We need an SMT pick-and-place machine that stands in a line, takes pasted boards from one neighbour and hands them to the next. The customers are the electronics shops of railways, grid operators and public institutes. They run small batches, change jobs several times a day and buy by tender, so every figure gets measured at acceptance. Their own technicians keep a machine for fifteen years and must get at everything. We'd build about 150 a year. It's a premium product: uptime and accuracy sell it.

Boards run from 70 x 60 to 450 x 450 mm, 0.5 to 5 mm thick, up to 4 kg, and may be gripped only on their outer 3.2 mm. Parts go from tiny chips to 140 g connectors, and leads at 0.5 mm pitch must land on their pads. I want 10,000 small parts an hour. At least 80 tapes, 8 and 16 mm to EIA-481, must be loaded at once, plus a few parts in sticks. Operators should prepare the next job's reels away from the machine. The line is SMEMA: front rail fixed, transfer height anywhere from 900 to 960 mm.

Sites give us three-phase 200 to 250 V and 6.6 kVA, and no compressed air. Space is 3.3 m along the line, 1.7 m deep and 2.3 m high, and the floor takes 2.6 tonnes. No hand may reach anything that moves while it runs. We're a machine builder with our own welding, sheet-metal and milling shops. We have no foundry, and a mould only pays for pieces we need by the thousand.

The designer's answer:

## What the brief asks of the machine

- 10,000 parts an hour is 0.36 s a part.
- Eighty tapes side by side take 0.9 m at 11 mm pitch, or 1.8 m at 22 mm.
- A 140 g part weighs 1.4 N and a full board 40 N.
- Without compressed air, every lift, clamp and feed is electric, and a pump makes the vacuum.

## What moves: the board or the beam

| Layout | At the brief's limits | Verdict |
|---|---|---|
| Board still, head on a gantry in X and Y | A steel beam over the feeders weighs about 200 kg; at 20 m/s² it needs 4 kN. A lighter beam gives up stiffness | Loses |
| Head in X only, board on a table in Y | Table, board and turning parts count as about 43 kg: 43 × 20 = 860 N | Chosen |

With the axes split, the beam can be heavy. It is a 150 x 250 x 12 steel box. A 100 N carriage at the middle of its 2,654 mm span bends it by FL³/48EI = 0.0025 mm. Every pick point, the upward camera and the tool bank then lie on one line. The price is that parts already placed ride on an accelerating table, so tall ones go on last; how much acceleration wet paste allows has to be tested.

The outermost sticks lie 1,262 mm from the middle; the carriage travels ±1,305. I let the conveyor open from 50 to 510 mm. The table then runs from 455, where boards load, to 190 − 510 = −320. Its 800 mm stroke ends at −335.

## Reaching 0.36 s a part

One nozzle must fetch every part: about 0.3 s each way and 0.2 s of lifting make 0.8 s. So eight nozzles stand at 11 mm pitch, the same as the 8 mm tape lanes, and can pick together. I estimate 0.9 s for picking and travel and 8 × 0.2 s for placing: 2.5 s for eight, or 11,500 an hour.

Eight lift motors would load the carriage. Instead one linear motor lowers a bar, and a small solenoid over each spindle decides who goes all the way down. Nozzles left out stay 12 mm higher. One geared servo turns all eight.

Large and fine-pitch parts get their own head, with a motor directly on its spindle and no gear backlash. Its 9 mm nozzle at 0.8 bar holds 63.6 mm² × 0.08 MPa = 5.1 N.

## Feeding 96 lanes with eight motors

A motor in every feeder means 96 motors and plugs. I put the drive in the magazine: a drum with one pin for each lane, 22.5° apart for 8 mm tape and 45° for 16 mm. It turns the chosen pin to the top, rises 3 mm into a sprocket hole and pulls. A 0.3 Nm stepper at 40 mm radius gives 7.5 N. Lanes feed one after another, mostly while the head is placing.

Ten magazines stand at 190 mm pitch. Four hold sixteen 8 mm lanes, four hold eight 16 mm lanes, and the two end ones hold four sticks each on a vibrating tray. Each magazine lifts over a 3 mm nib and slides out with its reels. The feeders are then passive: a moulded wall, a plough that folds the cover film aside, and a leaf spring.

## Axes: needed and given

| Axis | Needs | Has |
|---|---|---|
| X | 10 kg × 50 m/s² = 500 N | Linear motor, 720 N peak, 240 N rated; two size 15 rails |
| Y | 860 N | 3.8 Nm on a 20 mm lead at 90%: 1,070 N peak; two size 20 rails |
| Eight-nozzle lift | Springs ask about 20 N at the bottom, and 11 to 19 N more while eight tips touch | 20 N rated, 60 N peak |
| Board clamp, 5 mm board | 185 N × 12 mm × 0.81 = 1.8 Nm | Worm gear motor, 2 Nm |

The 185 N is 100 N of clamping, the board and the lift plate. The worm holds without power. Heat is still open: each axis's root-mean-square thrust over a placing cycle has to be worked out against its rating, which is 360 N in Y.

If X runs away, the end absorber takes ½ × 10 × 2.5² = 31 J plus 720 N × 14 mm = 10 J. It is rated 65 J. Springs raise both heads when power fails.

## Holding boards by their edges

Each rail carries a 2.9 mm belt under the board's edge and a 3.2 mm lip above it. Two eccentrics lift a plate, whose strips press the board up under the lips, so its top is always at one height whatever its thickness. Magnetic pins support the middle. From infeed belt to table belt the pulley axles are 33 mm apart, which a 70 mm board bridges. At the machine's sides our axles lie 29 mm in, so it tips unless the neighbour's lie within 6 mm. The line rails must grow 15 mm outward, which leaves 21 mm, and the board slots must widen to clear their belt motors.

## Materials and processes at 150 a year

| Pieces | Material | Process, and what it asks |
|---|---|---|
| Base, beam | S235 | Cut, sawn, welded and stress-relieved; rail seats are machined afterwards, so they carry spare stock |
| Covers, console | DC01, 2 mm; the rear flap 5052 | Laser, brake, powder; the rear roof's far screws pass slots |
| Lower cheeks | ABS | Formed from hot sheet, with draft; at 150 a year each, their moulds don't pay, so they must be folded from steel instead |
| Carriage, head bodies, conveyor legs | 6061 | Milled, in two to four set-ups |
| Conveyor rails | 6063 | One extruded section, sawn to two lengths |
| Magazines | 5052, 1.5 to 3 mm | Laser, brake |
| Feeders | ABS | Moulded: 82 to a machine make 12,300 a year, and the spare magazines take as many again; one flat wall, opening in two halves |
| Ploughs | 420 stainless | Blanked, bent, hardened, edge ground |
| Fast spindles | 420 stainless | Hardened and ground; 0.02 mm of play in bronze bushes seals the vacuum |
| Hood, windows, guard panes | PC | Routed |

Guide rails, motors, scales, ball screw, cameras, drives and pump are bought.

## Keeping hands out

Fixed 5 mm panes stand between reels and carriage. The hood and rear cover have coded switches. A stop makes the drives brake first: 720 N on 10 kg gives 72 m/s², so 2.5 m/s takes about 35 ms. Torque drops afterwards. Below the rear cover, a turned-in flange leaves 5 mm.

## Cables, assembly and service

One energy chain lies on the beam and one under the table. Leads to the moving heads arch over in slack loops. Small boards on the carriage, conveyors and magazines share a CAN bus, so few wires cross a moving axis.

The base is welded, machined and painted first. Electrics follow, then the Y axis with its table, the line conveyors, the stations and the beam. The carriage runs on from the left end before the last two magnet plates are fitted. Heads and magazines are built on the bench; covers come late, magazines last. For service, three front doors open the cabinet, the rear flap opens 80° to the conveyors, and a waste trough slides out at the back.

## Check against the brief

| Target | Verdict |
|---|---|
| Boards 70 x 60 to 450 x 450, 0.5 to 5 mm, 4 kg | Met in weight and width, which opens from 50 to 510. **Missed** at 70 long, where a board can tip at the machine's sides until the line rails grow, and at 450 wide and 0.5 thick: by 5wL⁴/384EI such a board sags about 20 mm between the belts, and the lowered pins are 16.8 mm below. It must ride in a carrier. At friction 0.3 the clamp holds a 4 kg board up to 240 N × 0.3 / 4 kg = 18 m/s², so the controller holds the table to 12 m/s² with one |
| Grip within 3.2 mm | Met on top; **missed below**, where the strips reach 5.2 mm in. The lift must raise the table belts' ledges instead, so that the belts themselves press the edge; the slack they need, their pull on the clamp motor and whether they slide sideways under a 4 kg board have to be worked out |
| 140 g parts | **Missed**: the precision head holds one at up to about 8 m/s² sideways (friction 0.3), but no tape or stick here takes so big a part. It needs a tray magazine |
| Tiny chips | To be tested; the finest bore, 0.4 mm, can't seal on a 0.6 x 0.3 mm chip, so the buyer must name the smallest |
| 0.5 mm pitch | To be tested; the scales read 0.5 µm in X and 1 µm in Y |
| 10,000 an hour | To be tested; estimate 11,500, to which board changes and fiducials must be added |
| 80 tapes, some sticks | Met: there are 96 lanes and eight sticks. Feeders sit in 74 lanes, six too few, so eight more for 8 mm tape come in the box and make 82 |
| Reels prepared away from the machine | Met: ten magazines fill the bays, so a second set of the eight for tape, with feeders, comes with the machine |
| SMEMA, 900 to 960 mm | Met in height and rail: the front one is fixed and the feet give 880 to 975. **Missed** in signals: there are no sockets yet for the handshake with the neighbours. Each end needs one, with inputs and outputs for it on the line conveyor's board |
| 6.6 kVA, no compressed air | Met: drives, pump and 24 V supplies are rated (6 + 2.8 + 1) A × 230 V + 30 A × 24 V = 3.0 kVA; 6.6 kVA transformer behind a 20 A breaker, own pump |
| 3.3 x 1.7 x 2.3 m | Met with everything shut: 2.96 x 1.53 m, and 2.10 m high at 960 transfer |
| 2.6 t | 2.28 t estimated; to be weighed |
| No hand inside | **Missed** in places: about 25 mm stays open under the pane at the open stick tray, more at empty lanes or a missing magazine, and the board slots are 111 mm high. They need blanking pieces and tunnels, and each bay a coded switch that stops the axes when neither a magazine nor a blanking piece fills it. The three front doors and the waste trough need such switches too, for behind each of them a hand can reach up to the table |
| Access for technicians | To be tested; doors, flap and removable magazines open most of it, but the ball screw lies under the table |
| Uptime, fifteen years | Not shown; wear of rails, chains, solenoids and feed pins has to be worked out, and the ploughs tried on real tapes |
| Premium cost | Not costed |

Other weak spots:

- The eight-nozzle lift has no continuous force to spare at the bottom of its stroke; if a cycle's heating exceeds its rating, it needs a larger motor.
- Lowered support pins leave 16.8 mm under the board; taller parts there need the pins moved.
- The fast nozzles go no lower than 923 mm above the floor, and parts from the sticks lie below 920, so the precision head must serve all sticks.
- The drum cradles run 0.3 mm from their magazine sides, and half a degree of bending error moves the top of a 64 mm wall by 0.6 mm, so each must be gauged and trued before its drum goes in.

## Open bays, wide strips, no handshake

The model that follows doesn't have these changes yet. The switches, blanking pieces and tunnels hold up its release, because a hand could be caught; so do the belt clamp, the longer line rails, the sockets and the tray magazine, which the brief's boards, line and connectors need. The folded cheeks can follow.

design.py (build123d, millimetres) builds the pieces and their assembly, and ends with product, the parts list, where each made piece names the folder of its shop programs. Its other words: bodies: what moves as one, the first standing still; joins: how the copies of a body hold; joints: a tree, each at 0 in the pose drawn; stops: copies that meet at the end of a range; loops: pins that close a linkage; couples: gears, screws, belts and cables; followers: pushed along until they touch; springs: their two ends; cables: drawn only; order: each copy with the way it comes from, and how far; show: about six seconds of the product at work; yearly: how many are made in a year; spec: the ratings, loads, sizes and flows of such a product; drives: what moves each axis; tools: tool points with their payload. Part 1 of 8:

FILE: design.py
"""Split-axis SMT pick-and-place machine: X carriage with two heads, Y table, inline conveyor, ten magazines."""

import math
from contextlib import contextmanager
from functools import cache
from typing import NamedTuple

from build123d import *


UP, DOWN, FRONT, REAR, LEFT, RIGHT = (0, 0, 1), (0, 0, -1), (0, -1, 0), (0, 1, 0), (-1, 0, 0), (1, 0, 0)
ADD, CUT, KEEP = Mode.ADD, Mode.SUBTRACT, Mode.INTERSECT
SIDES = (-1, 1)

# Skin; profiles are (y, z)
HALF, BAY, CONSOLE = 1480, 1312, 357  # half lengths: over all, between the cheeks, console
SHEET, THIN, THICK, SEAM = 2, 1.5, 3, 2
REAR_FOOT, REAR_KNEE, REAR_WAIST, REAR_TOP = (1010, 143), (1050, 630), (1050, 1000), (1018, 1398)
RIDGE, BROW, CREASE, SHOULDER = (245, 1488), (37, 1444), (0, 1295), (-47, 842)
SIDE = [(SHOULDER[0], REAR_FOOT[1]), REAR_FOOT, REAR_KNEE, REAR_WAIST, REAR_TOP, RIDGE, BROW, CREASE, SHOULDER]
CHEEK = [(-409, 140), (-49, 140), (-49, 840), (-462, 818), (-470, 542)]
CHEEK_SHEET, CHEEK_WALL, CHEEK_SHOULDER, CHEEK_EDGE, CHEEK_DRAFT = 7, 4, 28, 9, 3
CHEEK_KINK, CHEEK_NOSE = -195, 1456  # the outer face turns in at this y, to this x
CHEEK_BLOCK_Y, CHEEK_BLOCK_Z, CHEEK_BLOCK = -120, (280, 560), 40
POCKET_X, POCKET_Z, POCKET_SIZE, POCKET_BACK = -1386, 662, (80, 100), -428
SLOT_Y, SLOT_Z, SLOT_MARGIN = (418, 992), (862, 975), 21
COVER_HEM, COVER_ENDS, COVER_LAP, COVER_R = 1190, (1340, 1360, 1386), 85, 6
ROOF_SLOT_X, ROOF_SLOT_PLAY = 500, 1  # round holes locate the roof at its middle; beyond this x its screws pass slots, with this play each way
FLOOR_SLOT_X, FLOOR_SLOT_PLAY = 500, 1  # the same for the cabinet's floor
SKIRT_H, SKIRT_GAP = 150, 5  # the rear skirt's height from the knee; its flange ends so far from the rear box
WINDOW, WINDOW_X, WINDOW_LAP, WINDOW_HOLE = (1100, 230), 600, 25, 6.5  # the holes leave the panes 1.2 to grow each way
COVER_SEAM, COVER_OPENS, COVER_HINGE_X, COVER_RIB, COVER_TUBE = 55, 80, (-1250, -360, 360, 1250), (1277, 1285), (25, 25, 2)
GAS_ENDS, GAS_D, GAS_TUBE, GAS_ROD, GAS_EYE, GAS_THREAD, COVER_SWITCH_AT = ((1030, 830), (985, 1210)), (8, 18), 300, 310, 10, 7, (1032, 670)  # y, z on the frame and on the cover
DOOR = [(-375, 140), (-409, 140), (-467, 542), (-467, 637), (-451, 637)]
DOOR_X, DOOR_WIDTHS, DOOR_OPENS, LOCK_Z = 836, (948, 716), 85, 600
SILL = [(-378, 727), (-412, 727), (-467, 711), (-467, 641), (-430, 641)]
CHIN = [(-460, 955), (-460, 836), (-390, 756), (-390, 734)]
DESK_Y, DESK_Z, BAND = (-461, -325), 1008, 51
HOOD_FOOT, HOOD_SLOPE, HOOD_DEPTH, HOOD_T, HOOD_OPENS, CONSOLE_REAR = (-318, 1030), 23, 295, 5, 50, 26
HEADER_TUBE, HEADER_TUBE_Y = (20, 20, 2), HOOD_DEPTH + 40
GUARD_Y, GUARD_Z, GUARD_L, GUARD_FLANGE = (60, 65), (946, 1212), 934, 38  # the panes over the magazine bays
GUARD_RAIL, GUARD_RAIL_Z, GUARD_HEADER = (20, 8), 1003, (66, 23)  # height, thickness; depth, height
STOP_AT, BALL_AT, KEYBOARD_Y, LATCH_X, START_X = (-283, -374), (295, -375), -387, 292, -270
BALL_RING, BALL_KNURL, BALL_KEYS, BALL_KEY_D = 72, 36, [(x, -65) for x in (-20, 0, 20)], 13
MONITOR_AT, MONITOR_TILT, MONITOR_SIZE, SCREEN = (0, -15, 1450), 4, (404, 316, 36), (364, 280)
TOWER_X, TOWER_S, TOWER_POLE, TOWER_BODY, TOWER_D, LENS_H = -1275, 156, 310, 125, 42, 37
FOOT_X, FOOT_Y, FOOT_D, FOOT_THREAD, FOOT_PITCH, BOSS_Z = 1365, (-316, 945), 150, 45, 3, (112, 162)
STEM_Z = (50, 215)  # the thread sets transfer heights of 880 to 975
BRACKET_T, STAY_LOOP_Z = 4, 242

# Welded base
FRAME_T, FRAME_TOP, DECK_T, DECK_IN, DECK_Y = 30, 700, 25, 258, (-400, 245)
DECK_TOP, FRAME_X = FRAME_TOP + DECK_T, BAY + FRAME_T / 2
FRAME_WINDOW = [(75, 800), (1012, 800), (1012, 1000), (985, 1350), (245, 1425), (75, 1395)]
MAIN_BOX, REAR_BOX, FRONT_TUBE, LOW_TUBE = (300, 400, 16), (200, 300, 12), (80, 80, 5), (60, 60, 6)  # y, z, wall
MAIN_Y, REAR_Y, FRONT_Y, LOW_Y = 150, 820, -360, -340
ROOF_TUBE, BEARER, BEARER_Y = (80, 40, 4), (100, 100, 6), (420, 1022)  # the bearers end behind the empty tape's fall
BED_X, BED, BED_Y, TIE, TIE_Y = 200, 60, (-388, 1000), (150, 15), (-140, 825)
TIE_STOCK, PEDESTAL_FOOT, PEDESTAL_PLAY = 20, 112, 0.1  # a channel milled in each tie lines up the pedestals and the motor; the play comes off their feet
SUPPORT, SUPPORT_Y, SUPPORT_CAP, BEAM_DOWEL, RIB_T = (70, 80), 375, (145, 30), (10, 40), 10
LEDGE, TROUGH_Y, TROUGH_TOP = 25, (470, 740), 395

# Axes
BOARD_Z, NOZZLE_Y, LOAD_Y = 920, 190, 455  # SMEMA transfer height; nozzle line; the board's front edge in the line
Y_END = LOAD_Y + 10  # where the table meets its buffer
X_STROKE, X_POSE, Y_STROKE, Y_POSE = 2610, -100, 800, -20
BEAM, BEAM_FACE, BEAM_BOTTOM, BEAM_HALF = (150, 250, 12), 315, 970, 1475
FACE_T, FACE_Z, FACE_JOINT, BEAM_FOOT_T = 15, (999, 1147), 20, 10  # flat bar welded on the beam's front in two lengths, and under its ends
FACE_STOCK, SEAT_STOCK, RAIL_SHOULDER = 4, 2, 3  # machined off the face plates and off the other seats after welding; height of a rail's datum shoulder
RAIL_STRIP, RAIL_STRIP_PITCH = (18, 3), 120
X_RAIL_Z, X_RAIL_L, X_BLOCK_X, TRACK_L, TRACK_W, TRACK_T = (1043, 1121), 2 * BEAM_HALF, 120, 480, 40, 8
TRACK_Z, SCALE_Z, BUFFER_Z = sum(X_RAIL_Z) / 2, 1008, 1176
STRIKER_D, STRIKER, BUFFER_BLOCK, GUIDE_X, GUIDE_L = 12, (48, 25, 25), (40, 37, 50), 826, 920  # X stops and waste tape guides
BUFFER_THREAD, BUFFER_BODY, BUFFER_STROKE, BUFFER_L = (20, 1.5), (-70, 20), 14, 42  # the shock absorber, from its block's face; squeezed, the guide blocks are 5 from the rails' ends
BEAM_DOWEL_HOLE, STRIKER_HOLE = (d + 0.02 for d in (BEAM_DOWEL[0], STRIKER_D))  # reamed to slip over their dowels
Y_RAIL_L, Y_RAIL_Y, Y_BLOCK_Y, SCREW_Z, SCREW_LEAD = 1240, 325, (120, 400), 750, 20
NUT_Y, RING_BUFFER = (230, 270), 15  # on the table
SCREW_ENDS = (Y_END - Y_STROKE + NUT_Y[0] - RING_BUFFER, Y_END + NUT_Y[1] + 10 + RING_BUFFER)
Y_SCALE_X, Y_READER_Y = 20 - BED_X, 260
PEDESTAL_T, PEDESTAL_SEAT, RETAINER_T, MOTOR_Y = 22, 32.02, 4, 862  # the outer rings slide in (G7)
FIXED_Z, FIXED_W, FLOATING_Z, FLOATING_W = 4.4, 18, 7, 9  # the fixed pair stands 0.4 proud, so the retainer clamps it; the other ring has 2.6 to float

# Carriage, from the precision nozzle's axis at board level
PLATE_X, PLATE_Y, PLATE_Z = 150, (85, 97), (60, 345)
Z_STROKE, FAST_STROKE, Z_BLOCK, Z_RAIL_L, SLIDE_Y, SLIDE_X, SLIDE_Z = 50, 28, 185, 100, (64, 72), 26, (80, 218)
STOP_PIN, FAST_UNIT = (19, 88), (100, 0, 93)
SPRING_LOW, SPRING_HIGH, SPRING_Y, SPRING_PIN, SPRING_NECK = 135, 337, 58, 4, 2.8  # pins of the lift springs: on each slide, and on the plate
PRESS = 0.03  # what a reamed bore is smaller than the pin or shaft pressed into it
BACKLASH = 0.06  # what a gear tooth is thinned, in modules
TIP_Z, FAST_TIP_Z, HOUSING_Z, MOTOR_D = 42, 30, (80, 130), 32
NOZZLE_L, NOZZLE_SOCKET, NOZZLE_NECK, NOZZLE_GIVE = 26, 19.5, (14.5, 17.5), 1.5  # from the tip: the holder's top, the spindle's end, the neck; travel against the spring
NOZZLE_SEATS, STEM, STEM_TOP, NOZZLE_PIN, NOZZLE_PIN_Z, HOLDER_D = (4.5, 9), (2.6, 3.98), 16.5, 1, 13, 8  # ends of the spring; bore and outside of the stem
SPINDLES, SPINDLE_X, SPINDLE_PITCH, SPINDLE_D, SPINDLE_BORE, SPINDLE_Z = 8, 52, 11, 4, 1.7, (FAST_TIP_Z + NOZZLE_SOCKET, 190)
NOZZLE_FIT, BUSH = SPINDLE_D + 0.02, (SPINDLE_D + 0.02, 7, 6)  # bore, seat, length: solid bronze, so the gap seals; 0.05 l/min leak through it
SPINDLE_XS = [SPINDLE_X + SPINDLE_PITCH * i for i in range(SPINDLES)]
FAST_X, FAST_Z, FAST_FRONT, GEAR_Z, GEAR_W, HUB_TOP, CAP_Z = (45, 136), (59, 104), -14, 132, 4, 141, (186, 193)
VALVE_Z, DRAG_T = FAST_Z[0] + 22, 0.5
ISLAND_X, ISLAND_Y, ISLAND_Z, VALVE_H, VALVE_TOP, FILTER_Z = (36.5, 144.5), (FAST_FRONT - 25, FAST_FRONT), (116, 148), 19, 178, 138  # the valve island's head
VALVE_PITCH = (ISLAND_X[1] - ISLAND_X[0]) / SPINDLES
VALVE_XS = [ISLAND_X[0] + VALVE_PITCH * (i + 0.5) for i in range(SPINDLES)]
LEAD_POST, LEAD_POST_TOP = (10, 3), 183  # width, thickness
GEAR_M, GEAR_TEETH, PINION_TEETH, PINION_W, PINION_SHAFT, DRIVEN_SPINDLE = 0.5, 22, 40, 3.5, 3, 4
PINION_AT = (SPINDLE_XS[DRIVEN_SPINDLE], GEAR_M * (GEAR_TEETH + PINION_TEETH) / 2)
SPINDLE_FIT, SPINDLE_SEAT, CAP_SEAT, PRELOAD_GAP = SPINDLE_D - PRESS, 15.99, 16, 0.5  # the lower 688 bearing is pressed (N7), the upper one slides (H7)
NOZZLE_TIPS = {"fine": (0.4, 0.8), "small": (0.8, 1.6), "medium": (3.2, 4.5), "large": (9, 12)}  # bore, outside; the finest bore is the smallest drill's
SEAL_AT, SEAL_GROOVE, SEAL_ROOT = (2, 4.4), 1, 2.9  # O-rings 2.8 x 0.7, from the spindle's end: squeezed 19%, each grips with about 2 N
PORT_SEAL, PORT_GROOVE, SPINDLE_PLUG = (3, 1), (1.4, 0.75), (2, 4)  # O-ring round each port of the valve island; width and depth of its groove; diameter and length of the plug in a spindle's top
SELECTOR_Z, SELECTOR_T, SELECTOR_Y, SELECTOR_STROKE, SELECTOR_GAP, CAMERA_X = 213, 14, (-7, 7), 12, 1, -110
SOLENOID_BODY, SOLENOID_NOSE, SOLENOID_CORE = (10, 34), (8, 13), (2, 18)  # diameter and length of the body and of its thread; ends of the core
CAMERA_Z, CAMERA_WALL = (150, 174), 8
STATION_X, STATION_TOP = 305, 880  # line-scan camera on the right, tool bank on the left
BANK_T, FORK_X, FORK_POST, FORK_SLIDE = 20, 33, 30, 10.5

# Conveyor sections, from the board's front edge and underside
WIDTH, WIDTHS, TABLE_L, LINE_L, LINE_X = 280, (50, 510), 500, 1210, 860
TABLE_SPAN, LINE_SPAN, BASE_Z, TABLE_T = 200, 380, -120, 10
RAIL_T, RAIL_Z, LIP_Z, FREE_EDGE, PULLEY_D, PULLEY_IN, PULLEY_Z = 10, (-40, 9), 7.2, 3.2, 20, 14, -11
LEG_Y, LEAD_Z, ROD_Z, LEAD, FAR_LEG = (-30, -10), -65, -100, 2, 532
MOTOR_SPACER, WIDTH_COUPLING, COUPLING_Y, COUPLING_GRIP = 20, (19, 25), -19, 11  # length; diameter and length, rear end, and what it holds of each shaft
NUT_BODY, NUT_FLANGE, NUT_HOLES, LEG_HALF, STOP_SLEEVE = 22, (26, 42, 5), 32, 21, 20  # the flange's width, diameter and thickness
BALL_BUSH, BALL_BUSH_SPAN, BALL_BUSH_WELL = (12.04, 21, 30), 23, 3.5  # LM12UU; over its ring grooves; depth of the recess for its end in a fixed leg
LIFT_Z, LIFT_PINS, POST_D, POST_L = (-49, -46), [(x, y) for x in (-100, 100) for y in (60, 450)], 11.94, 96
BOARD_T, THINNEST_BOARD = 1.6, 0.4
CAM_THROW, CAM_POSE, CAM_SHAFT_D, CAM_HUB, ROLLER = 12, 30, 7.96, (43, 12), (40, 52, 7)  # degrees short of the top on a 1.6 board; bearing 6808
CAM_Y, CAM_MOTOR_Y, CAM_SHAFT_Y = (65.2, 444.8), -14, (7, 458)
CAM_RISE = CAM_THROW * math.cos(math.radians(CAM_POSE))
CAM_Z, LIFT_RANGE = LIFT_Z[0] - ROLLER[1] / 2 - CAM_RISE, (-CAM_THROW - CAM_RISE, round(BOARD_T - THINNEST_BOARD, 1))
STRIP_X, STRIP_Y, STRIP_LEG, STRIP_SCREW_Z = 212, 3.7, 70, -31  # the strips stand inside the belts, 2 past the free edge
GATE_X, GATE_BLADE, GATE_STROKE, WORK_L = 217, (6, 1.8), 10, 360  # face, section and stroke of the board stop
SENSOR_IN, SENSOR, SENSOR_EYE, RAIL_LEAD, IDLER_SLOT = 76, (24, 24, 14), 17, (6, 3), (4, 4.2)  # the lead-in is SMEMA's
SHORT_STOP_X = 35  # boards up to 260 long halt at this sensor, so that they lie over the clamp's rollers; longer ones run on to the stop

# Magazines
MAGAZINE_X = [side * (456 + 190 * i) for side in SIDES for i in range(5)[::side]]
MAGAZINE_IN, SEAT_Z, SEAT_Y, MAGAZINE_REAR, NIB = 90.5, 742, (-355, 100), 235, 3
NOSE = [(-446, 882), (-463, 840), (-463, 790), (-398, 762), (-398, 743)]
BIN_Y, BIN_Z, BIN_TOP, BIN_SIDE, BIN_REAR = (-440, -50), 820, 928, 865, 850
DIVIDER_T, DIVIDER_TOP, DIVIDER_SLIT, DIVIDER_TAB = 0.5, 920, 1.5, (835, 855)
REELS = {"small": (180, 11.4, 9, 78), "large": (330, 20.4, 16.8, 90)}  # EIA-481: diameter, width over and between the flanges; half of its window in the bin
REEL_ROWS = {"small": [(2.6, -335), (1.6, -148)], "large": [(7.2, -265)]}  # middle from the sprocket holes, y; 8 mm reels are wider than a lane, so they stand in two rows
BIN_WINDOWS = {  # row, x; each runs out through a side's bend
    "small": [(0, (-MAGAZINE_IN, 80)), (1, (-80, MAGAZINE_IN))], "large": [(0, (-MAGAZINE_IN, -0.55)), (0, (0.95, MAGAZINE_IN))],
}
REEL_HUB = 0.32  # of its diameter
LANE_X, LANE_PITCH, TAPE_Z = -84, 11, 924
PLUG_Y, PLUG_Z = MAGAZINE_REAR - 21, 762  # where the plug meets the backplane
PLUG_X, PLUG, PLUG_PLAY, PLUG_LEAD = -72, (20, 10), 0.8, 1  # a magazine comes in with its plug 0.65 low
ROD_D, AXLE_D, AXLE_AT, CATCH_AT, BIN_RODS = 8, 10, (222, 908), (112, 893), [(-424, 814.5), (-62, 814.5)]
HOOK_JAW, FEEDER_TILT = 3, 8  # a feeder's hook reaches so far past the axle's middle; degrees at which it is hooked on
TAPES = {"small": (8, 2.5), "large": (16, 10.5)}  # EIA-481: width, deepest pocket
DRUM_Y, PIN_R, PIN_H, PIN_STEP, FEED_LIFT = 172, 40, 1.3, 22.5, 3  # the pins' radius at the tape and height above it; degrees from lane to lane; the cradle's stroke
DRUM_Z, FEED_PIN = TAPE_Z - PIN_R - FEED_LIFT, (2, 2.5, 1.3, 0.8)  # lowered; diameters of a pin's spigot, body, and its point's root and tip
DRUM_D, DRUM_HALF, DRUM_BORE, DRUM_WEB, DRUM_BUSH, PIN_DEPTH = 42, 86.9, 30, 15, (28, 32, 10), 7  # the web's half length; bore, seat, length; depth
CRADLE_HALF, CRADLE_Z, CRADLE_W, FEED_MOTOR_L, FEED_SHAFT = MAGAZINE_IN - 0.3, 833, 36, 70, 7.97
LIFT_BAR, LIFT_BAR_TOP, CRADLE_POST, CRADLE_POST_X, LIFT_COIL = 20, 820, (7.97, 44), 56, (25, 38, 12)  # diameter, length, thread
SPRING_BAR = (10, 20)  # thickness, height
STICK_Z, STICK_X, STICK_TRAY_Y, STICK_FLANGE, NEST_T, NEST_W = 914.5, (-46, -22, 22, 46), (-290, 213), 15, 8, 120
STICK, STICK_L, STICK_SLOPE, STICK_HALF = (16, 6, 0.8), 490, 3, MAGAZINE_IN - 4
STICK_PLATE_S, STICK_BRACKET_S = (-540, -52), (-405, -285)  # along the slope from the sticks' mouths; the bracket has two places
PLATE_BLOCK, PLATE_BLOCKS = 28, {"Front": (-456, (-66, 0, 66)), "Rear": (-202, (-66, 66))}  # along the slope, and across
STICK_BRACKET, BRACKET_EAR = [(20, 0), (0, 0), (-20, 42), (20, 42)], 22
STICK_DECK, DECK_NOTCH, DECK_BAR = [(-442, 882), (-320, 882), (-296, 922)], (144, 16), (168, 8, 5)
LID_SEAM = [(-36, 897), (-84, 918), (-305, 918), (-344, 895), (-441, 895)]  # top of the lidded magazine's sides
LID, LID_HALF, LID_GAP, LID_PIVOT, LID_OPENS = [(-36, 1032), (-445, 964), (-445, 921)], 95.6, 3, (-54, 1017), 80
GRIP_S, GRIP_DEPTH = (8, 86), (3.5, 21.5)  # from the lid's front edge, and under its top
THROW_LEAF, THROW_ANGLE, THROW_Y = (150, 0.6, 56), 20, (-230, 40)  # width, thickness, free length; lean toward the front; upper ends
LOADS = {  # by magazine: reel size, and a letter for each lane's reel
    1: ("large", ".bbwwbbb"), 2: ("large", "bbbbkk.."), 3: ("large", ".wwwknn."), 4: ("small", "........wkwkwkw."),
    5: ("small", "lklklknklklklkl."), 6: ("small", "wkwkwknkwknknkw."), 7: ("small", "wklklklknklklkw."), 8: ("large", "...ww.w."),
}

# Circuit boards: size, and the holes' distance from the edges
BOARDS = {"head": (84, 104), "node": (100, 70), "light": (76, 96)}
BOARD_EDGE, STANDOFF, LIGHT_SLIT = 4, 8, (10, 82)
SOCKETS = {
    "head": {
        "supply": (-20, 46), "bus": (0, 46), "vacuum": (20, 46), "fast Z": (36, 36), "fast Z reader": (36, 25), "Z": (36, 14), "Z reader": (36, 3),
        "fast theta": (36, -12), "theta": (36, -31), "valve": (-27, -46), "valves": (-8, -46), "selectors": (18, -46),
    },
    "conveyor": {
        "bus": (-30, 28), "rear belt": (0, 28), "rear sensor": (24, 28), "width": (-30, -28), "front belt": (-10, -28), "front sensor": (6, -28), "clamp": (28, -28),
        "home": (-44, 0), "stop": (44, 0),
    },
    "magazine": {"bus": (43, -14), "motor": (43, 12), "lift": (14, 28), "index": (-6, 28), "keypad": (-43, 0)},
    "light": {"bus": (21, -42)},
}

# Cable ways
DECK_WAY, SWITCH_WAY, WALL_WAY, WALL_WINDOW = (305, -70), (-250, 510), (330, 256), (134, 80)  # x, y; y, z; x, z
DECK_WAY_D, CHAIN_WAY_D, LIGHT_WAY, LIGHT_WAY_D = 50, 13, (SOCKETS["light"]["bus"][0], -54, STANDOFF + 4.5), 7
CHAIN_WAYS, CHAIN_Z = [(WALL_WAY[0], 354 + 16 * i) for i in range(6)], 455  # up through the beam; top of the carriage's bracket
X_CHAIN, X_CHAIN_Y, X_CHAIN_END, X_CHAIN_RUN = (112, 23), (CHAIN_WAYS[0][1] + CHAIN_WAYS[-1][1]) / 2, 0, 1360  # width, height; middle; end on the carriage; both straight runs together
Y_CHAIN, Y_CHAIN_X, Y_CHAIN_ENDS, Y_CHAIN_RUN = (34, 15), -135, (290, 235), 440  # ends on the base and on the table
X_BAND, Y_BAND = 10, 7
COIL_WAY, READER_WAY, MONITOR_WAY, KEYBOARD_WAY = (-78, 149), (-50, 88), (84, 150), (0, -357)
RACK_Y, RACK_Z, RACK_H, FLOOR_Z, RACK_X = -25, 486, 200, 200, ((-1250, -440), (-340, 920))
RACK_UNITS = {  # x, width, height, depth
    "Terminal block": (-1150, 130, 60, 50), "Circuit breaker": (-990, 72, 90, 75), "Mains filter": (-850, 120, 150, 70),
    "Branch breaker": (-730, 72, 90, 75), "Contactor": (-630, 55, 90, 95), "Safety relay": (-530, 45, 100, 115), "Computer": (-120, 340, 160, 130),
    "X drive": (420, 75, 160, 190), "Y drive": (540, 55, 150, 160), "Head supply": (680, 85, 125, 130), "Logic supply": (820, 85, 125, 130),
}
TRANSFORMER_X, PUMP_X, TANK_X, FAN_X, FLOOR_UNIT_Y = -950, 1000, 1200, 520, -200


class Guide(NamedTuple):
    """A profile rail and its carriage, by the catalogue."""

    width: float
    height: float
    pitch: float
    screw: float
    sink: float
    top: float
    gap: float
    block: tuple
    holes: tuple
    deep: float


GUIDE_12 = Guide(12, 8, 25, 3, 4.5, 13, 3, (45.4, 27), (20, 20), 3.5)
GUIDE_15 = Guide(15, 15, 60, 4, 5.3, 28, 4.3, (61.4, 34), (26, 26), 5)
GUIDE_20 = Guide(20, 17.5, 60, 5, 8.5, 30, 4.6, (77.5, 44), (36, 32), 7)

# Metric screws: pitch, clearance hole, socket head diameter, key
METRIC = {2: (0.4, 2.4, 3.8, 1.5), 3: (0.5, 3.4, 5.5, 2.5), 4: (0.7, 4.5, 7, 3), 5: (0.8, 5.5, 8.5, 4), 6: (1, 6.6, 10, 5), 8: (1.25, 9, 13, 6), 12: (1.75, 13.5, 18, 10)}
CAP, BUTTON, SUNK = "Cap screw", "Button screw", "Countersunk screw"
CLINCH = {3: (4.2, 6.3, 1.5), 4: (5.4, 7.9, 2), 5: (6.4, 8.7, 2), 6: (8.7, 11, 4)}  # self-clinching nuts: hole, body, height
STUD_SHANK = 4  # self-clinching stud M4, and its hole
CIRCLIPS = {15: (14.3, 1, 2.2, 3.6, 3.4, 3.3), 21: (20, 1.2, 2.7, 4.1, 4, 3.6)}  # DIN 471: groove, thickness, width of the back; the lugs' height, width and gap
STANDARDS = {CAP: "ISO4762", BUTTON: "ISO7380", SUNK: "ISO10642"}


# ---------------------------------------------------------------- features

def frame(origin, way, x_dir=None):
    """The place at origin whose z points along way."""
    return Location(Plane(origin, x_dir=x_dir or (REAR if abs(tuple(way)[0]) > 0.9 else RIGHT), z_dir=way))


def facet(p, q, x=0):
    """The plane through the profile points p and q: x along the machine, y from p to q, z to the left of that way."""
    return Plane((x, *p), x_dir=RIGHT, z_dir=(0, p[1] - q[1], q[0] - p[0]))


def along(p, q, s, left=0):
    """The point s from p toward q, and so far to the left."""
    u, v = ((b - a) / math.dist(p, q) for a, b in zip(p, q))
    return (p[0] + u * s - v * left, p[1] + v * s + u * left)


def inset(points, by):
    """An anticlockwise polygon with its edges moved inward, by one amount or by one each."""
    by = by if isinstance(by, list) else [by] * len(points)
    out = []
    for i, p in enumerate(points):
        a, b = (Vector(*along(p, q, 0, s)) - Vector(*p) for q, s in ((points[i - 1], -1), (points[(i + 1) % len(points)], 1)))
        det = a.X * b.Y - a.Y * b.X
        out.append((p[0] + (by[i - 1] * b.Y - by[i] * a.Y) / det, p[1] + (by[i] * a.X - by[i - 1] * b.X) / det))
    return out


def turn_at(a, b, c):
    """Degrees that a path turns to the left at b."""
    return (math.degrees(math.atan2(c[1] - b[1], c[0] - b[0]) - math.atan2(b[1] - a[1], b[0] - a[0])) + 180) % 360 - 180


def legs(points):
    """(angle, length) of each leg of a profile after its first."""
    return [(turn_at(a, b, c), math.dist(b, c)) for a, b, c in zip(points, points[1:], points[2:])]


def rectangle(u, v):
    return [(u[0], v[0]), (u[1], v[0]), (u[1], v[1]), (u[0], v[1])]


def about(middle, size):
    return (middle - size / 2, middle + size / 2)


def outline(plane, points, r=0):
    """A polygon; a point's third number, or r, rounds that corner."""
    with BuildSketch(plane) as sketch:
        Polygon(*[p[:2] for p in points], align=None)
        for p in points:
            if radius := p[2] if len(p) > 2 else r:
                fillet(sketch.vertices().sort_by_distance(p[:2])[0], radius)
    return sketch.sketch


def prism(plane, points, amount, mode=ADD, r=0, taper=0):
    extrude(outline(plane, points, r), amount, dir=plane.z_dir, taper=taper, mode=mode)


def block(x, y, z, mode=ADD):
    """A box between the given limits."""
    with Locations(tuple(sum(limits) / 2 for limits in (x, y, z))):
        Box(*(abs(b - a) for a, b in (x, y, z)), mode=mode)


def rod(d, starts, way, length, mode=ADD):
    with Locations(*[frame(start, way) for start in starts]):
        Cylinder(d / 2, length, align=(Align.CENTER, Align.CENTER, Align.MIN), mode=mode)


def turned(profile, places=(Location(),), mode=ADD):
    """The (radius, z) profile revolved about z at each place."""
    with BuildPart() as body:
        with BuildSketch(Plane.XZ):
            Polygon(*profile, align=None)
        revolve(axis=Axis.Z)
    with Locations(*places):
        add(body.part, mode=mode)


def seat(d, starts, way, depth, lead=0.4):
    """A fitting bore with a lead-in chamfer."""
    turned([(0, 0), (d / 2 + lead, 0), (d / 2, lead), (d / 2, depth), (0, depth)], [frame(start, way) for start in starts], CUT)


def strip(plane, points, t, r):
    """The section of sheet bent along the points, its thickness to their left; a point's third number, or r, is its inside radius."""
    radii, points = [p[2] if len(p) > 2 else r for p in points], [p[:2] for p in points]
    with BuildSketch(plane) as sketch:
        with BuildLine():
            ends = []
            for left in (0, t):
                last = first = along(points[0], points[1], 0, left)
                for a, b, c, radius in zip(points, points[1:], points[2:], radii[1:]):
                    angle = turn_at(a, b, c)
                    back = (radius + t * (angle > 0)) * math.tan(math.radians(abs(angle) / 2))
                    start, end = along(b, a, back, -left), along(b, c, back, left)
                    if math.dist(last, start) > 1e-6:
                        Line(last, start)
                    TangentArc(start, end, tangent=(b[0] - a[0], b[1] - a[1]))
                    last = end
                ends.append((first, along(points[-1], points[-2], 0, -left)))
                Line(last, ends[-1][1])
            for p, q in zip(*ends):
                Line(p, q)
        make_face()
    return sketch.sketch


def bent(points, x, t=SHEET, r=None):
    """Sheet bent to a (y, z) profile, between two x."""
    extrude(strip(Plane.YZ.offset(x[0]), points, t, r or t), x[1] - x[0], dir=RIGHT)


def folded(plane, points, flanges, t=SHEET, r=None, relief=0.6):
    """A panel on an anticlockwise outline, its thickness along the plane's z; flanges: {edge: [(angle, length), ...]}, outside sizes."""
    r = r or t
    backs = [(r + t * (flanges[i][0][0] > 0)) * math.tan(math.radians(abs(flanges[i][0][0]) / 2)) if i in flanges else 0 for i in range(len(points))]
    corners = inset(points, backs)
    prism(plane, corners, t)
    for i, chain in flanges.items():
        a, b = (plane.from_local_coords(corners[k % len(points)]) for k in (i, i + 1))
        way = (b - a).normalized()
        path, heading = [(0, 0), (backs[i], 0)], 0
        for angle, length in chain:
            heading += math.radians(angle)
            path.append((path[-1][0] + length * math.cos(heading), path[-1][1] + length * math.sin(heading)))
        ease = [relief * (k % len(points) in flanges) for k in (i - 1, i + 1)]
        section = Plane(b - way * ease[1], x_dir=way.cross(plane.z_dir), z_dir=-way)
        extrude(strip(section, path, t, r), (b - a).length - sum(ease), dir=-way)


def tube(plane, size, length):
    """A hollow section (width, height, wall) from the plane on."""
    width, height, wall = size
    with BuildSketch(plane) as sketch:
        RectangleRounded(width, height, 1.5 * wall)
        RectangleRounded(width - 2 * wall, height - 2 * wall, 0.5 * wall, mode=CUT)
    extrude(sketch.sketch, length)


def gear(module, teeth, z):
    """A spur gear with 20 degree involute teeth, between two z."""
    pitch = module * teeth / 2
    base, tip, root = pitch * math.cos(math.radians(20)), pitch + module, pitch - 1.25 * module
    involute = lambda radius: math.tan(a := math.acos(min(base / radius, 1))) - a
    half = lambda radius: (math.pi * module / 2 - BACKLASH * module) / (2 * pitch) + involute(pitch) - involute(radius)
    spot = lambda k, radius, side: (radius * math.cos(a := 2 * math.pi * k / teeth + side * half(radius)), radius * math.sin(a))
    flanks = [Edge.make_three_point_arc(*[spot(k, radius, side) for radius in (root, (root + tip) / 2, tip)]) for k in range(teeth) for side in SIDES]
    tips = [Edge.make_line(spot(k, tip, -1), spot(k, tip, 1)) for k in range(teeth)]
    roots = [Edge.make_line(spot(k, root, 1), spot(k + 1, root, -1)) for k in range(teeth)]
    with BuildSketch(Plane.XY.offset(z[0])) as sketch:
        add(Face(Wire(flanks + tips + roots)))
    extrude(sketch.sketch, z[1] - z[0], dir=UP)


def sector(radius, angles):
    return [(0, 0), *[(radius * math.cos(a := math.radians(angles[0] + (angles[1] - angles[0]) * k / 6)), radius * math.sin(a)) for k in range(7)]]


class Screws(NamedTuple):
    """Screws of one size: grip is what they pass before their thread takes, and each place is the seat of a head."""

    kind: str
    d: float
    length: float
    grip: float
    places: list

    def at(self, *frames):
        return self._replace(places=[f * p for f in frames for p in self.places])


def screws(kind, d, length, grip, way, seats):
    return Screws(kind, d, length, grip, [frame(spot, -Vector(way)) for spot in seats])


def skin_screws(p, q, spots, layers=1):
    """Cover screws on an edge of the side profile, at (x, distance from p), through so many sheets."""
    plane = facet(p, q)
    return screws(BUTTON, 4, 10, SHEET * layers, plane.z_dir, [plane.from_local_coords((x, s, -SHEET)) for x, s in spots])


def clearance(*patterns, sink=0):
    """Holes that the screws pass; sink is the depth of a counterbore above the seat."""
    for p in patterns:
        hole, head = METRIC[p.d][1] / 2, METRIC[p.d][2] / 2 + 0.5
        mouth = [(head, sink), (head, 0), (hole, 0)] if sink else [(1.12 * p.d, 0), (hole, hole - 1.12 * p.d)] if p.kind == SUNK else [(hole, 0)]
        turned([(0, sink), *mouth, (hole, -p.grip), (0, -p.grip)], p.places, CUT)


def clearance_slots(*patterns, play):
    """Slots that the screws pass, with so much play each way along x."""
    for p in patterns:
        for at in p.places:
            with BuildSketch(Plane(at)) as sketch:
                SlotOverall(p.d + 2 * play, METRIC[p.d][1])
            extrude(sketch.sketch, p.grip, dir=-at.z_axis.direction, mode=CUT)


def tapped(*patterns, depth=None):
    """Their threads: to the given depth (through a wall, or in a bought part), or blind with the tap drill's run-out."""
    for p in patterns:
        pitch = METRIC[p.d][0]
        end, core = -(p.grip + depth if depth else p.length + 2 * pitch), (p.d - pitch) / 2
        floor = [(0, end)] if depth else [(core, end), (core, end - 3 * pitch), (0, end - 3 * pitch - 0.6 * core)]
        turned([(0, -p.grip), (p.d / 2, -p.grip), (p.d / 2, end), *floor], p.places, CUT)


def clinch_holes(*patterns, depth):
    """Holes for their self-clinching nuts, in sheet so thick."""
    for p in patterns:
        turned(rectangle((0, CLINCH[p.d][0] / 2), (-p.grip - depth, -p.grip)), p.places, CUT)


def thread(male, d, pitch, start, end):
    return {"male": male, "d": d, "pitch": pitch, "from": list(start), "to": list(end)}


def threads(pattern, depth):
    return [thread(False, pattern.d, METRIC[pattern.d][0], *((p * Pos(0, 0, -pattern.grip - s)).position for s in (0, depth))) for p in pattern.places]


def rail_screws(g, length, screw_length):
    count = int((length - 20) // g.pitch) + 1
    return screws(CAP, g.screw, screw_length, g.height - g.sink, DOWN, [(g.pitch * (i - (count - 1) / 2), 0, g.height - g.sink) for i in range(count)])


def block_screws(g, grip=0, length=0):
    return screws(CAP, g.screw, length, grip, DOWN, [(a * g.holes[0] / 2, b * g.holes[1] / 2, g.top + grip) for a in SIDES for b in SIDES])


def board_screws(kind):
    return screws(BUTTON, 3, 6, BOARD_T, DOWN, [(a * (BOARDS[kind][0] / 2 - BOARD_EDGE), b * (BOARDS[kind][1] / 2 - BOARD_EDGE), BOARD_T) for a in SIDES for b in SIDES])


def standoffs(kind):
    return Screws("Standoff", 3, 3, 0, [p * Pos(0, 0, -BOARD_T - STANDOFF) for p in board_screws(kind).places])


# ---------------------------------------------------------------- places and screw patterns

HALF_TURN = Rot(0, 0, 180)
BEAM_TOP, BEAM_FRONT, BEAM_SEAT = BEAM_BOTTOM + BEAM[1], BEAM_FACE - FACE_STOCK + FACE_T, BEAM_BOTTOM - BEAM_FOOT_T
CAPS = [Location((side * FRAME_X, SUPPORT_Y, BEAM_SEAT - SUPPORT_CAP[1]), (0, 0, 90 - 90 * side)) for side in SIDES]
CARRIAGE, TABLE = Pos(X_POSE, NOZZLE_Y, BOARD_Z), Pos(0, Y_POSE, BOARD_Z)
HOOD = Location((0, *HOOD_FOOT), (HOOD_SLOPE, 0, 0))
MONITOR = Location(MONITOR_AT, (-MONITOR_TILT, 0, 0))
ROOF, ROOF_L = facet(REAR_TOP, RIDGE), math.dist(REAR_TOP, RIDGE)
ROOF_RAIL_S = (ROOF_L - COVER_LAP, COVER_SEAM + 35)
TOWER_AT = ROOF.from_local_coords((TOWER_X, ROOF_L - TOWER_S, -SHEET))
STATIONS = [Pos(side * STATION_X, NOZZLE_Y, STATION_TOP) for side in SIDES]
BANKS = [Pos(side * DOOR_X, 0, 0) for side in SIDES]
LINES = [Pos(side * LINE_X, LOAD_Y, BOARD_Z) for side in SIDES]
BEARER_X = [side * LINE_X + end * LINE_SPAN for side in SIDES for end in SIDES]
DOORS = [(-DOOR_X, DOOR_WIDTHS[0]), (0, DOOR_WIDTHS[1]), (DOOR_X, DOOR_WIDTHS[0])]

X_RAILS = [frame((0, BEAM_FACE, z), FRONT) for z in X_RAIL_Z]
RAIL_STRIPS = [at * Pos(x, side * (GUIDE_15.width + RAIL_STRIP[0]) / 2, 0) for x in about(0, BEAM_HALF) for side, at in zip(SIDES, X_RAILS)]
X_BLOCKS = [frame((side * X_BLOCK_X, BEAM_FACE - NOZZLE_Y, z - BOARD_Z), FRONT) for z in X_RAIL_Z for side in SIDES]
TRACKS = [frame((TRACK_L * (i - 2.5), BEAM_FACE, TRACK_Z), FRONT) for i in range(6)]
BUFFER_BLOCKS = [Location((side * (X_STROKE / 2 + STRIKER[0] / 2 + BUFFER_L), BEAM_FRONT, BUFFER_Z), (0, 90 - 90 * side, 0)) for side in SIDES]
X_BUFFER = screws("X buffer", BUFFER_THREAD[0], -BUFFER_BODY[0], 0, RIGHT, [(0, 14 - BUFFER_BLOCK[1], 0)])
GUIDES = [Pos(side * GUIDE_X, 0, 0) for side in SIDES]
Y_RAIL = frame((0, Y_RAIL_Y, FRAME_TOP + BED), UP, REAR)
Y_BLOCKS = [frame((side * BED_X, y, FRAME_TOP + BED - BOARD_Z), UP, REAR) for side in SIDES for y in Y_BLOCK_Y]
PEDESTALS = [frame((0, SCREW_ENDS[0], SCREW_Z), FRONT), frame((0, SCREW_ENDS[1], SCREW_Z), REAR, LEFT)]
Y_MOTOR = frame((0, MOTOR_Y, SCREW_Z), FRONT)
Z_UNITS = [Location(), Pos(*FAST_UNIT)]
Z_RAIL, Z_CARRIAGE = (frame((0, PLATE_Y[0], z), FRONT, UP) for z in (Z_BLOCK - Z_STROKE / 2, Z_BLOCK))
HEAD_BOARD = frame((-104, PLATE_Y[0] - STANDOFF, 286), FRONT)
TABLE_BOARD = Pos(-100, 260, BASE_Z + STANDOFF)
LINE_BOARD = frame((BEARER[0] / 2 + STANDOFF, 600, FRAME_TOP + BEARER[1] / 2), RIGHT)
LINE_BOARDS = [Pos(x, 0, 0) * LINE_BOARD for x in BEARER_X[::2]]
MAGAZINE_BOARD = frame((STANDOFF - MAGAZINE_IN, 110, 795), RIGHT)
CAM_MOTOR = frame((0, CAM_MOTOR_Y, CAM_Z), REAR)
CAM_WAY = (-math.sin(math.radians(CAM_POSE)), 0, math.cos(math.radians(CAM_POSE)))
CAMS = [frame((0, y, CAM_Z), way, CAM_WAY) * Pos(CAM_THROW, 0, 0) for y, way in zip(CAM_Y, (REAR, FRONT))]
CAM_BRACKETS = [Pos(0, CAM_MOTOR_Y, 0), Pos(0, CAM_Y[0] - 2.2, 0) * HALF_TURN, Pos(0, CAM_Y[1] + 2.2, 0)]
FORKS = [Pos(side * FORK_X, 0, BANK_T + FORK_POST) for side in SIDES]
FAST_MOTOR = Pos(*PINION_AT, GEAR_Z - 3)
HOOD_HINGES = [Pos(x, HOOD_DEPTH + 2.5, HOOD_T + 6) for x in (-240, 0, 240)]
DOOR_AXIS = (DOOR[0][0] + 2.5, DOOR[0][1] - 6)
COVER_HINGES = [Location(ROOF) * Location((x, COVER_SEAM, -SHEET - 6), (0, 180, 0)) for x in COVER_HINGE_X]
GAS_X = (COVER_RIB[1] + BAY) / 2

BEAM_BOLTS, DOWEL_AT = screws(CAP, 12, 55, SUPPORT_CAP[1] + BEAM_FOOT_T, UP, [(58, side * 20, 0) for side in SIDES]), Pos(92, 0, 0)  # from below, outside the end frames
RAIL_STRIP_SCREWS = screws(SUNK, 4, 12, RAIL_STRIP[1], DOWN, [(RAIL_STRIP_PITCH * (i - 5.5), 0, RAIL_STRIP[1]) for i in range(12)])
STRIKER_SCREWS = screws(CAP, 6, 16, 5.5, REAR, [(side * 16, PLATE_Y[1] - 5.5, BUFFER_Z - BOARD_Z) for side in SIDES])
X_RAIL_SCREWS, Y_RAIL_SCREWS, Z_RAIL_SCREWS = rail_screws(GUIDE_15, X_RAIL_L, 20), rail_screws(GUIDE_20, Y_RAIL_L, 20), rail_screws(GUIDE_12, Z_RAIL_L, 10)
X_BLOCK_SCREWS, Y_BLOCK_SCREWS = block_screws(GUIDE_15, 7.5, 12).at(*X_BLOCKS), block_screws(GUIDE_20, TABLE_T, 16).at(*Y_BLOCKS)
Z_BLOCK_SCREWS = block_screws(GUIDE_12, 5, 8).at(Z_CARRIAGE)
BUFFER_SCREWS = screws(SUNK, 6, 45, BUFFER_BLOCK[1], REAR, [(x, -BUFFER_BLOCK[1], side * 16) for x in about(BUFFER_BLOCK[0] / 2, 20) for side in SIDES])
GUIDE_SCREWS = screws(CAP, 5, 12, SHEET, UP, [(side * 250, 395, BEAM_BOTTOM - SHEET) for side in SIDES])
TRACK_SCREWS = screws(CAP, 4, 12, 3.5, DOWN, [(x, 0, 3.5) for x in (-180, 0, 180)])
COIL_SCREWS = screws(CAP, 5, 12, 6.5, REAR, [(x, PLATE_Y[1] - 6.5, TRACK_Z - BOARD_Z) for x in (-135, -75, 75, 135)])
X_READER_SCREWS = screws(CAP, 4, 12, 7.5, REAR, [(x, PLATE_Y[1] - 7.5, SCALE_Z - BOARD_Z) for x in (-60, -40)])
PEDESTAL_SCREWS = screws(CAP, 6, 25, 12, (0, -1, 0), [(side * 40, FRAME_TOP + TIE[1] + 12 - SCREW_Z, 11) for side in SIDES])
RETAINER_SCREWS = screws(CAP, 4, 12, RETAINER_T, DOWN, [(a * 16, b * 16, FIXED_Z + FIXED_W + RETAINER_T) for a in SIDES for b in SIDES])
MOUNT_SCREWS = screws(CAP, 6, 25, 12, (0, -1, 0), [(side * 48, FRAME_TOP + TIE[1] + 12 - SCREW_Z, 7) for side in SIDES])
Y_MOTOR_SCREWS = screws(CAP, 5, 20, 14, DOWN, [(a * 24.75, b * 24.75, 14) for a in SIDES for b in SIDES])
NUT_SCREWS = screws(CAP, 5, 16, 4.5, FRONT, [(a * 21.65, NUT_Y[1] + 4.5, SCREW_Z - BOARD_Z + b * 12.5) for a in SIDES for b in SIDES])
Y_READER_SCREWS = screws(CAP, 4, 16, TABLE_T, DOWN, [(Y_SCALE_X, Y_READER_Y + side * 10, BASE_Z) for side in SIDES])
NUT_BLOCK_SCREWS = screws(CAP, 6, 20, TABLE_T, DOWN, [(side * 28, y, BASE_Z) for side in SIDES for y in (NUT_Y[0] + 9, NUT_Y[1] - 9)])
WAY_SCREWS = screws(CAP, 4, 25, 15.5, REAR, [(-57, PLATE_Y[0] - 15.5, z) for z in (115, 205)])
Z_COIL_SCREWS = screws(CAP, 3, 10, 5, REAR, [(-21, SLIDE_Y[1] - 5, Z_BLOCK + s * 18) for s in SIDES])
Z_READER_SCREWS = screws(CAP, 3, 12, 7, REAR, [(22, PLATE_Y[0] - 7, z) for z in (141, 159)])
HOUSING_SCREWS = screws(CAP, 4, 12, 3.5, FRONT, [(side * 9, SLIDE_Y[0] + 3.5, z) for z in (120, 92) for side in SIDES])
SELECTOR_SCREWS = HOUSING_SCREWS._replace(places=HOUSING_SCREWS.places[:2]).at(Z_UNITS[1])

CAP_SCREWS = screws(CAP, 3, 12, 6, DOWN, [(a * 16, b * 16, HOUSING_Z[1] + 6) for a in SIDES for b in SIDES])
LEAD_POST_SCREWS = screws(BUTTON, 3, 6, LEAD_POST[1], REAR, [(0, -21 - LEAD_POST[1], z) for z in (HOUSING_Z[0] + 5, HOUSING_Z[1] - 9)])
FAST_SCREWS = screws(CAP, 4, 20, 12, REAR, [(x, PLATE_Y[0] - 12, z) for x in (FAST_X[0] - 8, FAST_X[1] + 8) for z in about(sum(FAST_Z) / 2, 24)])
GEAR_TOP = GEAR_Z + 0.1 + GEAR_W + DRAG_T
GEAR_SCREWS = screws(CAP, 3, 40, GEAR_TOP + THICK - FAST_Z[1], DOWN, [(x, y, GEAR_TOP + THICK) for x in (FAST_X[0] + 4, FAST_X[1] - 4) for y in (-10, 24)])
FAST_MOTOR_SCREWS = screws(SUNK, 2, 6, 3, DOWN, [(side * 5.5, 0, 3) for side in SIDES])
VALVE_SCREWS = screws(CAP, 3, 30, 25, REAR, [(SPINDLE_XS[i] + SPINDLE_PITCH / 2, FAST_FRONT - 25, VALVE_Z - 14) for i in (0, 6)])
SINGLE_VALVE_SCREWS = screws(CAP, 3, 20, 12, REAR, [(-35, PLATE_Y[0] - 12, z) for z in (250, 280)])
BRACKET_SCREWS = screws(CAP, 4, 16, CAMERA_WALL, REAR, [(CAMERA_X + x, PLATE_Y[0] - CAMERA_WALL, z) for x in (-33, 17) for z in CAMERA_Z])
CAMERA_SCREWS = screws(CAP, 3, 12, CAMERA_WALL, RIGHT, [(CAMERA_X - 15 - CAMERA_WALL, 0, z) for z in CAMERA_Z])
CHAIN_SCREWS = screws(CAP, 4, 12, THICK, REAR, [(x, PLATE_Y[0] - THICK, 325) for x in (30, 70)])
X_CHAIN_SCREWS, Y_CHAIN_SCREWS = (screws(BUTTON, 4, 10, THICK, DOWN, [(30, side * span / 2, THICK) for side in SIDES]) for span in (64, 22))
X_CHAIN_FOOT, X_CHAIN_TOP = Pos(0, X_CHAIN_Y, BEAM_TOP), Pos(X_CHAIN_END, X_CHAIN_Y - NOZZLE_Y, CHAIN_Z)
Y_CHAIN_FOOT, Y_CHAIN_TOP = frame((Y_CHAIN_X, Y_CHAIN_ENDS[0], FRAME_TOP + THICK), UP, FRONT), frame((Y_CHAIN_X, Y_CHAIN_ENDS[1], BASE_Z - TABLE_T), DOWN, FRONT)
TRAY_SCREWS = Y_CHAIN_SCREWS._replace(length=16, grip=2 * THICK).at(Y_CHAIN_FOOT)

LEG_SCREWS = screws(CAP, 5, 20, 12, DOWN, [(side * 29.5, sum(LEG_Y) / 2, BASE_Z + 12) for side in SIDES])
LEGS = [Location(), Pos(0, FAR_LEG, 0) * HALF_TURN]
LEG_RAIL_SCREWS = screws(CAP, 4, 16, 5.5, FRONT, [(side * 10, 5.5 - RAIL_T, -31) for side in SIDES])
STEPPER_SCREWS = screws(CAP, 3, 45, LEG_Y[1] - LEG_Y[0] + MOTOR_SPACER, FRONT, [(a * 15.5, LEG_Y[1], LEAD_Z + b * 15.5) for a in SIDES for b in SIDES])  # NEMA 17
LEAD_NUT_SCREWS = screws(CAP, 4, 12, NUT_FLANGE[2], FRONT, [(0, LEG_Y[1] + NUT_FLANGE[2], z) for z in about(LEAD_Z, NUT_HOLES)])
ROD_SCREW, SLEEVE_SCREW = screws("Rod set screw", 6, 12, 0, LEFT, [(17.98, sum(LEG_Y) / 2, ROD_Z)]), screws("Set screw", 3, 4, 0, LEFT, [(9.98, 0, 30)])
BELT_MOTOR_SCREWS = screws(CAP, 3, 10, 6.5, DOWN, [(0, side * 8.5, 6.5) for side in SIDES])
CAM_MOTOR_SCREWS = screws(CAP, 4, 8, THICK, DOWN, [(x, side * 14, THICK) for x in (-12, 28) for side in SIDES])
STRIP_SCREWS = screws("Strip screw", 4, 7, 0, FRONT, [(side * STRIP_LEG, 0, STRIP_SCREW_Z) for side in SIDES])
GATE_SCREWS = screws(CAP, 3, 20, 14, FRONT, [(GATE_X + x, 14, -33) for x in (13, 24)])
HOME_SCREWS = screws(CAP, 3, 16, 9, DOWN, [(0, y, -11) for y in about(sum(LEG_Y) / 2, 10)])
SENSOR_SCREWS = screws(CAP, 3, 20, SENSOR[2], UP, [(side * 6, -RAIL_T / 2, -SENSOR[2]) for side in SIDES])
CAM_BRACKET_SCREWS = screws(CAP, 4, 12, THICK, DOWN, [(side * 24, 27, BASE_Z + THICK) for side in SIDES])
LIFT_SCREWS = screws(SUNK, 4, 12, LIFT_Z[1] - LIFT_Z[0], DOWN, [(*p, LIFT_Z[1]) for p in LIFT_PINS])

STATION_SCREWS = screws(CAP, 6, 16, THICK, DOWN, [(side * 30, 10, DECK_TOP + THICK - STATION_TOP) for side in SIDES])
STATION_TOP_SCREWS = screws(CAP, 4, 25, BANK_T, DOWN, [(a * 42, b * 32, BANK_T) for a in SIDES for b in SIDES])
FORK_SCREWS = screws(BUTTON, 4, 8, SHEET, DOWN, [(0, side * 18, SHEET) for side in SIDES])
FORK_POSTS = screws("Fork post", 4, 6, 0, DOWN, [(0, side * 18, -FORK_POST) for side in SIDES]).at(*FORKS)
SCANNER_SCREWS = screws(CAP, 4, 8, THICK, FRONT, [(side * 15, 58 + THICK, -105) for side in SIDES])
LIGHT_BOARD = Pos(0, 0, STANDOFF)
SEAT_SCREWS = screws(CAP, 6, 25, 15, DOWN, [(x, 0, DECK_TOP + 15) for x in (-380, 0, 380)])
BACKPLANE_SCREWS = screws(CAP, 5, 16, 5, DOWN, [(x, MAGAZINE_REAR - 10, DECK_TOP + 5) for x in (-380, 380)])
CHUTE_SCREWS = screws(CAP, 6, 16, SHEET, FRONT, [(x, MAIN_Y + MAIN_BOX[0] / 2 + SHEET, 660) for x in (-250, 250)])
RACK_SCREWS = screws(CAP, 6, 16, SHEET, REAR, [(x, -SHEET, RACK_Z + s * (RACK_H / 2 + 15)) for left, right in RACK_X for x in (left + 180, right - 300) for s in SIDES])
FLOOR_WALL_SCREWS = screws(CAP, 6, 16, THICK, REAR, [(x, -THICK, 338) for x in (-1200, -700, 100, 700)])
FLOOR_SCREWS = screws(CAP, 5, 10, THICK, DOWN, [(x, LOW_Y, FLOOR_Z + THICK) for x in (-1220, -600, 0, 700)])
TRANSFORMER_SCREWS = screws(CAP, 6, 16, 4, DOWN, [(TRANSFORMER_X + a * 165, FLOOR_UNIT_Y + b * 60, FLOOR_Z + THICK + 4) for a in SIDES for b in SIDES])
PUMP_SCREWS = screws(CAP, 5, 20, 12, DOWN, [(PUMP_X + side * 100, FLOOR_UNIT_Y, FLOOR_Z + THICK + 12) for side in SIDES])
TANK_SCREWS = screws(CAP, 5, 10, 4, DOWN, [(TANK_X + side * 65, FLOOR_UNIT_Y, FLOOR_Z + THICK + 4) for side in SIDES])
FANS = [Pos(side * FAN_X, FLOOR_UNIT_Y - 25, FLOOR_Z + THICK) for side in SIDES]
FAN_SCREWS = screws(CAP, 4, 30, 25, DOWN, [(s * 52.5, s * 52.5, 25) for s in SIDES])
INLET = frame((-1190, -THICK, 260), REAR)
EARTH_SCREW = screws(CAP, 6, 16, 1, REAR, [(-1280, -1, RACK_Z)])

CHEEK_SCREWS = screws(CAP, 6, 50, FRAME_T, RIGHT, [(-FRAME_T / 2, CHEEK_BLOCK_Y, z) for z in CHEEK_BLOCK_Z])
BEZEL_SCREWS = screws(BUTTON, 4, 8, SHEET, LEFT, [(HALF, sum(SLOT_Y) / 2 + y, z) for y in (-268, 0, 268) for z in (SLOT_Z[0] - SLOT_MARGIN, SLOT_Z[1] + SLOT_MARGIN)])
BROW_SCREWS, EAVE_SCREWS = skin_screws(RIDGE, BROW, [(0, 150)], 2), skin_screws(REAR_TOP, RIDGE, [(0, 180), (0, 520)], 2)
SKIRT_SCREWS = skin_screws(REAR_FOOT, REAR_KNEE, [(0, 365), (0, 460)], 2)
PANEL_SCREWS = skin_screws(REAR_FOOT, REAR_KNEE, [(0, 70), (0, 260)]).at(Pos(facet(REAR_FOOT, REAR_KNEE).z_dir * SHEET))
ENDS = [Pos(side * FRAME_X, 0, 0) for side in SIDES]
RAIL_X = (-1200, -420, -300, 300, 420, 1200)
RIDGE_SCREWS, ROOF_FRONT_SCREWS, ROOF_REAR_SCREWS = (skin_screws(REAR_TOP, RIDGE, [(x, ROOF_RAIL_S[i] + side * 16) for x in RAIL_X]) for i, side in ((0, 1), (0, -1), (1, 1)))
TOWER_SCREWS = screws(BUTTON, 4, 8, 4, ROOF.z_dir, [ROOF.from_local_coords((TOWER_X + side * 22, ROOF_L - TOWER_S, -SHEET - 4)) for side in SIDES])
VESA_SCREWS = screws(BUTTON, 4, 10, BRACKET_T, FRONT, [(a * 50, BRACKET_T, b * 50) for a in SIDES for b in SIDES])  # VESA 100
STRUT_S = 105
STRUT_SCREWS = screws(BUTTON, 5, 16, BRACKET_T + SHEET, (plane := facet(RIDGE, BROW)).z_dir, [plane.from_local_coords((0, STRUT_S - s, -SHEET - BRACKET_T)) for s in (24, 48)])
SILL_SCREWS = screws(BUTTON, 4, 10, SHEET, DOWN, [(x, SILL[0][0] - 10, DECK_TOP + SHEET) for x in (-400, 0, 400)])
HINGE_SCREWS, LEAF_SCREWS = (screws(BUTTON, 6, 10, 3, DOWN, [(side * 19, y, -3) for side in SIDES]) for y in (19, -19))
HOOD_BOLTS = LEAF_SCREWS._replace(length=16, grip=3 + HOOD_T).at(*HOOD_HINGES)
COVER_HINGE_SCREWS = HINGE_SCREWS._replace(grip=HINGE_SCREWS.grip + SHEET).at(*COVER_HINGES)
COVER_SWITCH_SCREWS = screws(CAP, 4, 20, 11, RIGHT, [(-FRAME_T / 2 - 11, COVER_SWITCH_AT[0], COVER_SWITCH_AT[1] + side * 14) for side in SIDES])
COVER_MAGNET_SCREW = screws(BUTTON, 4, 12, 6, LEFT, [(COVER_RIB[1] + 6, *COVER_SWITCH_AT)])
CONSOLE_SCREWS = screws(CAP, 5, 12, SHEET, DOWN, [(CONSOLE - 22, y, DECK_TOP + SHEET) for y in (-290, -20)])
CHIN_SCREWS = screws(BUTTON, 4, 6, SHEET, LEFT, [(CONSOLE, y, 895) for y in (-430, -360)])
DESK_SCREWS = screws(BUTTON, 4, 6, SHEET, LEFT, [(CONSOLE, y, 975) for y in (-435, -350)])
BALL_SCREWS = screws(SUNK, 3, 8, SHEET, DOWN, [(a * 31, b * 31, 0) for a in SIDES for b in SIDES])
HEADER_SCREWS = screws(BUTTON, 4, 6, SHEET, LEFT, [(HOOD * Pos(CONSOLE, HOOD_DEPTH + y, -16)).position for y in (14, 61)])
GUARD_MIDDLE = (CONSOLE - 2 * SHEET + BAY) / 2
GUARDS = [Pos(side * GUARD_MIDDLE, 0, 0) for side in SIDES]
GUARD_END, GUARD_TOP = BAY - GUARD_MIDDLE - 27, GUARD_Z[1] - 14
GUARD_POSTS = [Location((0, 0, sum(GUARD_Z) / 2), (0, 90 - 90 * side, 0)) * Pos(0, 0, -sum(GUARD_Z) / 2) for side in SIDES]
PANE_T = GUARD_Y[1] - GUARD_Y[0]
PANE_SCREWS = [screws(BUTTON, 5, 12, PANE_T + t, REAR, [(side * GUARD_END, GUARD_Y[0] - t, z) for side in SIDES]) for t, z in ((0, sum(GUARD_Z) - GUARD_TOP), (SHEET, GUARD_TOP))]
GUARD_RAIL_SCREWS, GUARD_HEADER_SCREWS = (screws(BUTTON, 5, 12, PANE_T, FRONT, [(x, GUARD_Y[1], z) for x in xs]) for z, xs in ((GUARD_RAIL_Z, (-420, -140, 140, 420)), (GUARD_TOP, (-140, 140))))
GUARD_POST_SCREWS = screws(BUTTON, 5, 8, SHEET, RIGHT, [(BAY - SHEET, GUARD_Y[1] - 17, z) for z in about(sum(GUARD_Z) / 2, 120)])
LIP_SCREWS = screws(BUTTON, 4, 10, SHEET, REAR, [(0, CHIN[3][0], 742)])
HANDLE_SCREWS = screws(BUTTON, 4, 12, HOOD_T, UP, [(x, 14, 0) for x in (-300, 0, 300)])
KNOB_X, KNOB_Y, ACTUATOR_T = 325, 62, 6
KNOB_SCREWS = screws(BUTTON, 4, 10, HOOD_T, UP, [(-KNOB_X, KNOB_Y, 0)])
ACTUATOR_SCREW = screws(BUTTON, 4, 16, HOOD_T + ACTUATOR_T, UP, [(KNOB_X, KNOB_Y, -ACTUATOR_T)])
INTERLOCK_SCREWS = screws(BUTTON, 4, 8, SHEET, LEFT, [(HOOD * Pos(CONSOLE - SHEET, KNOB_Y + side * 12, -19)).position for side in SIDES])
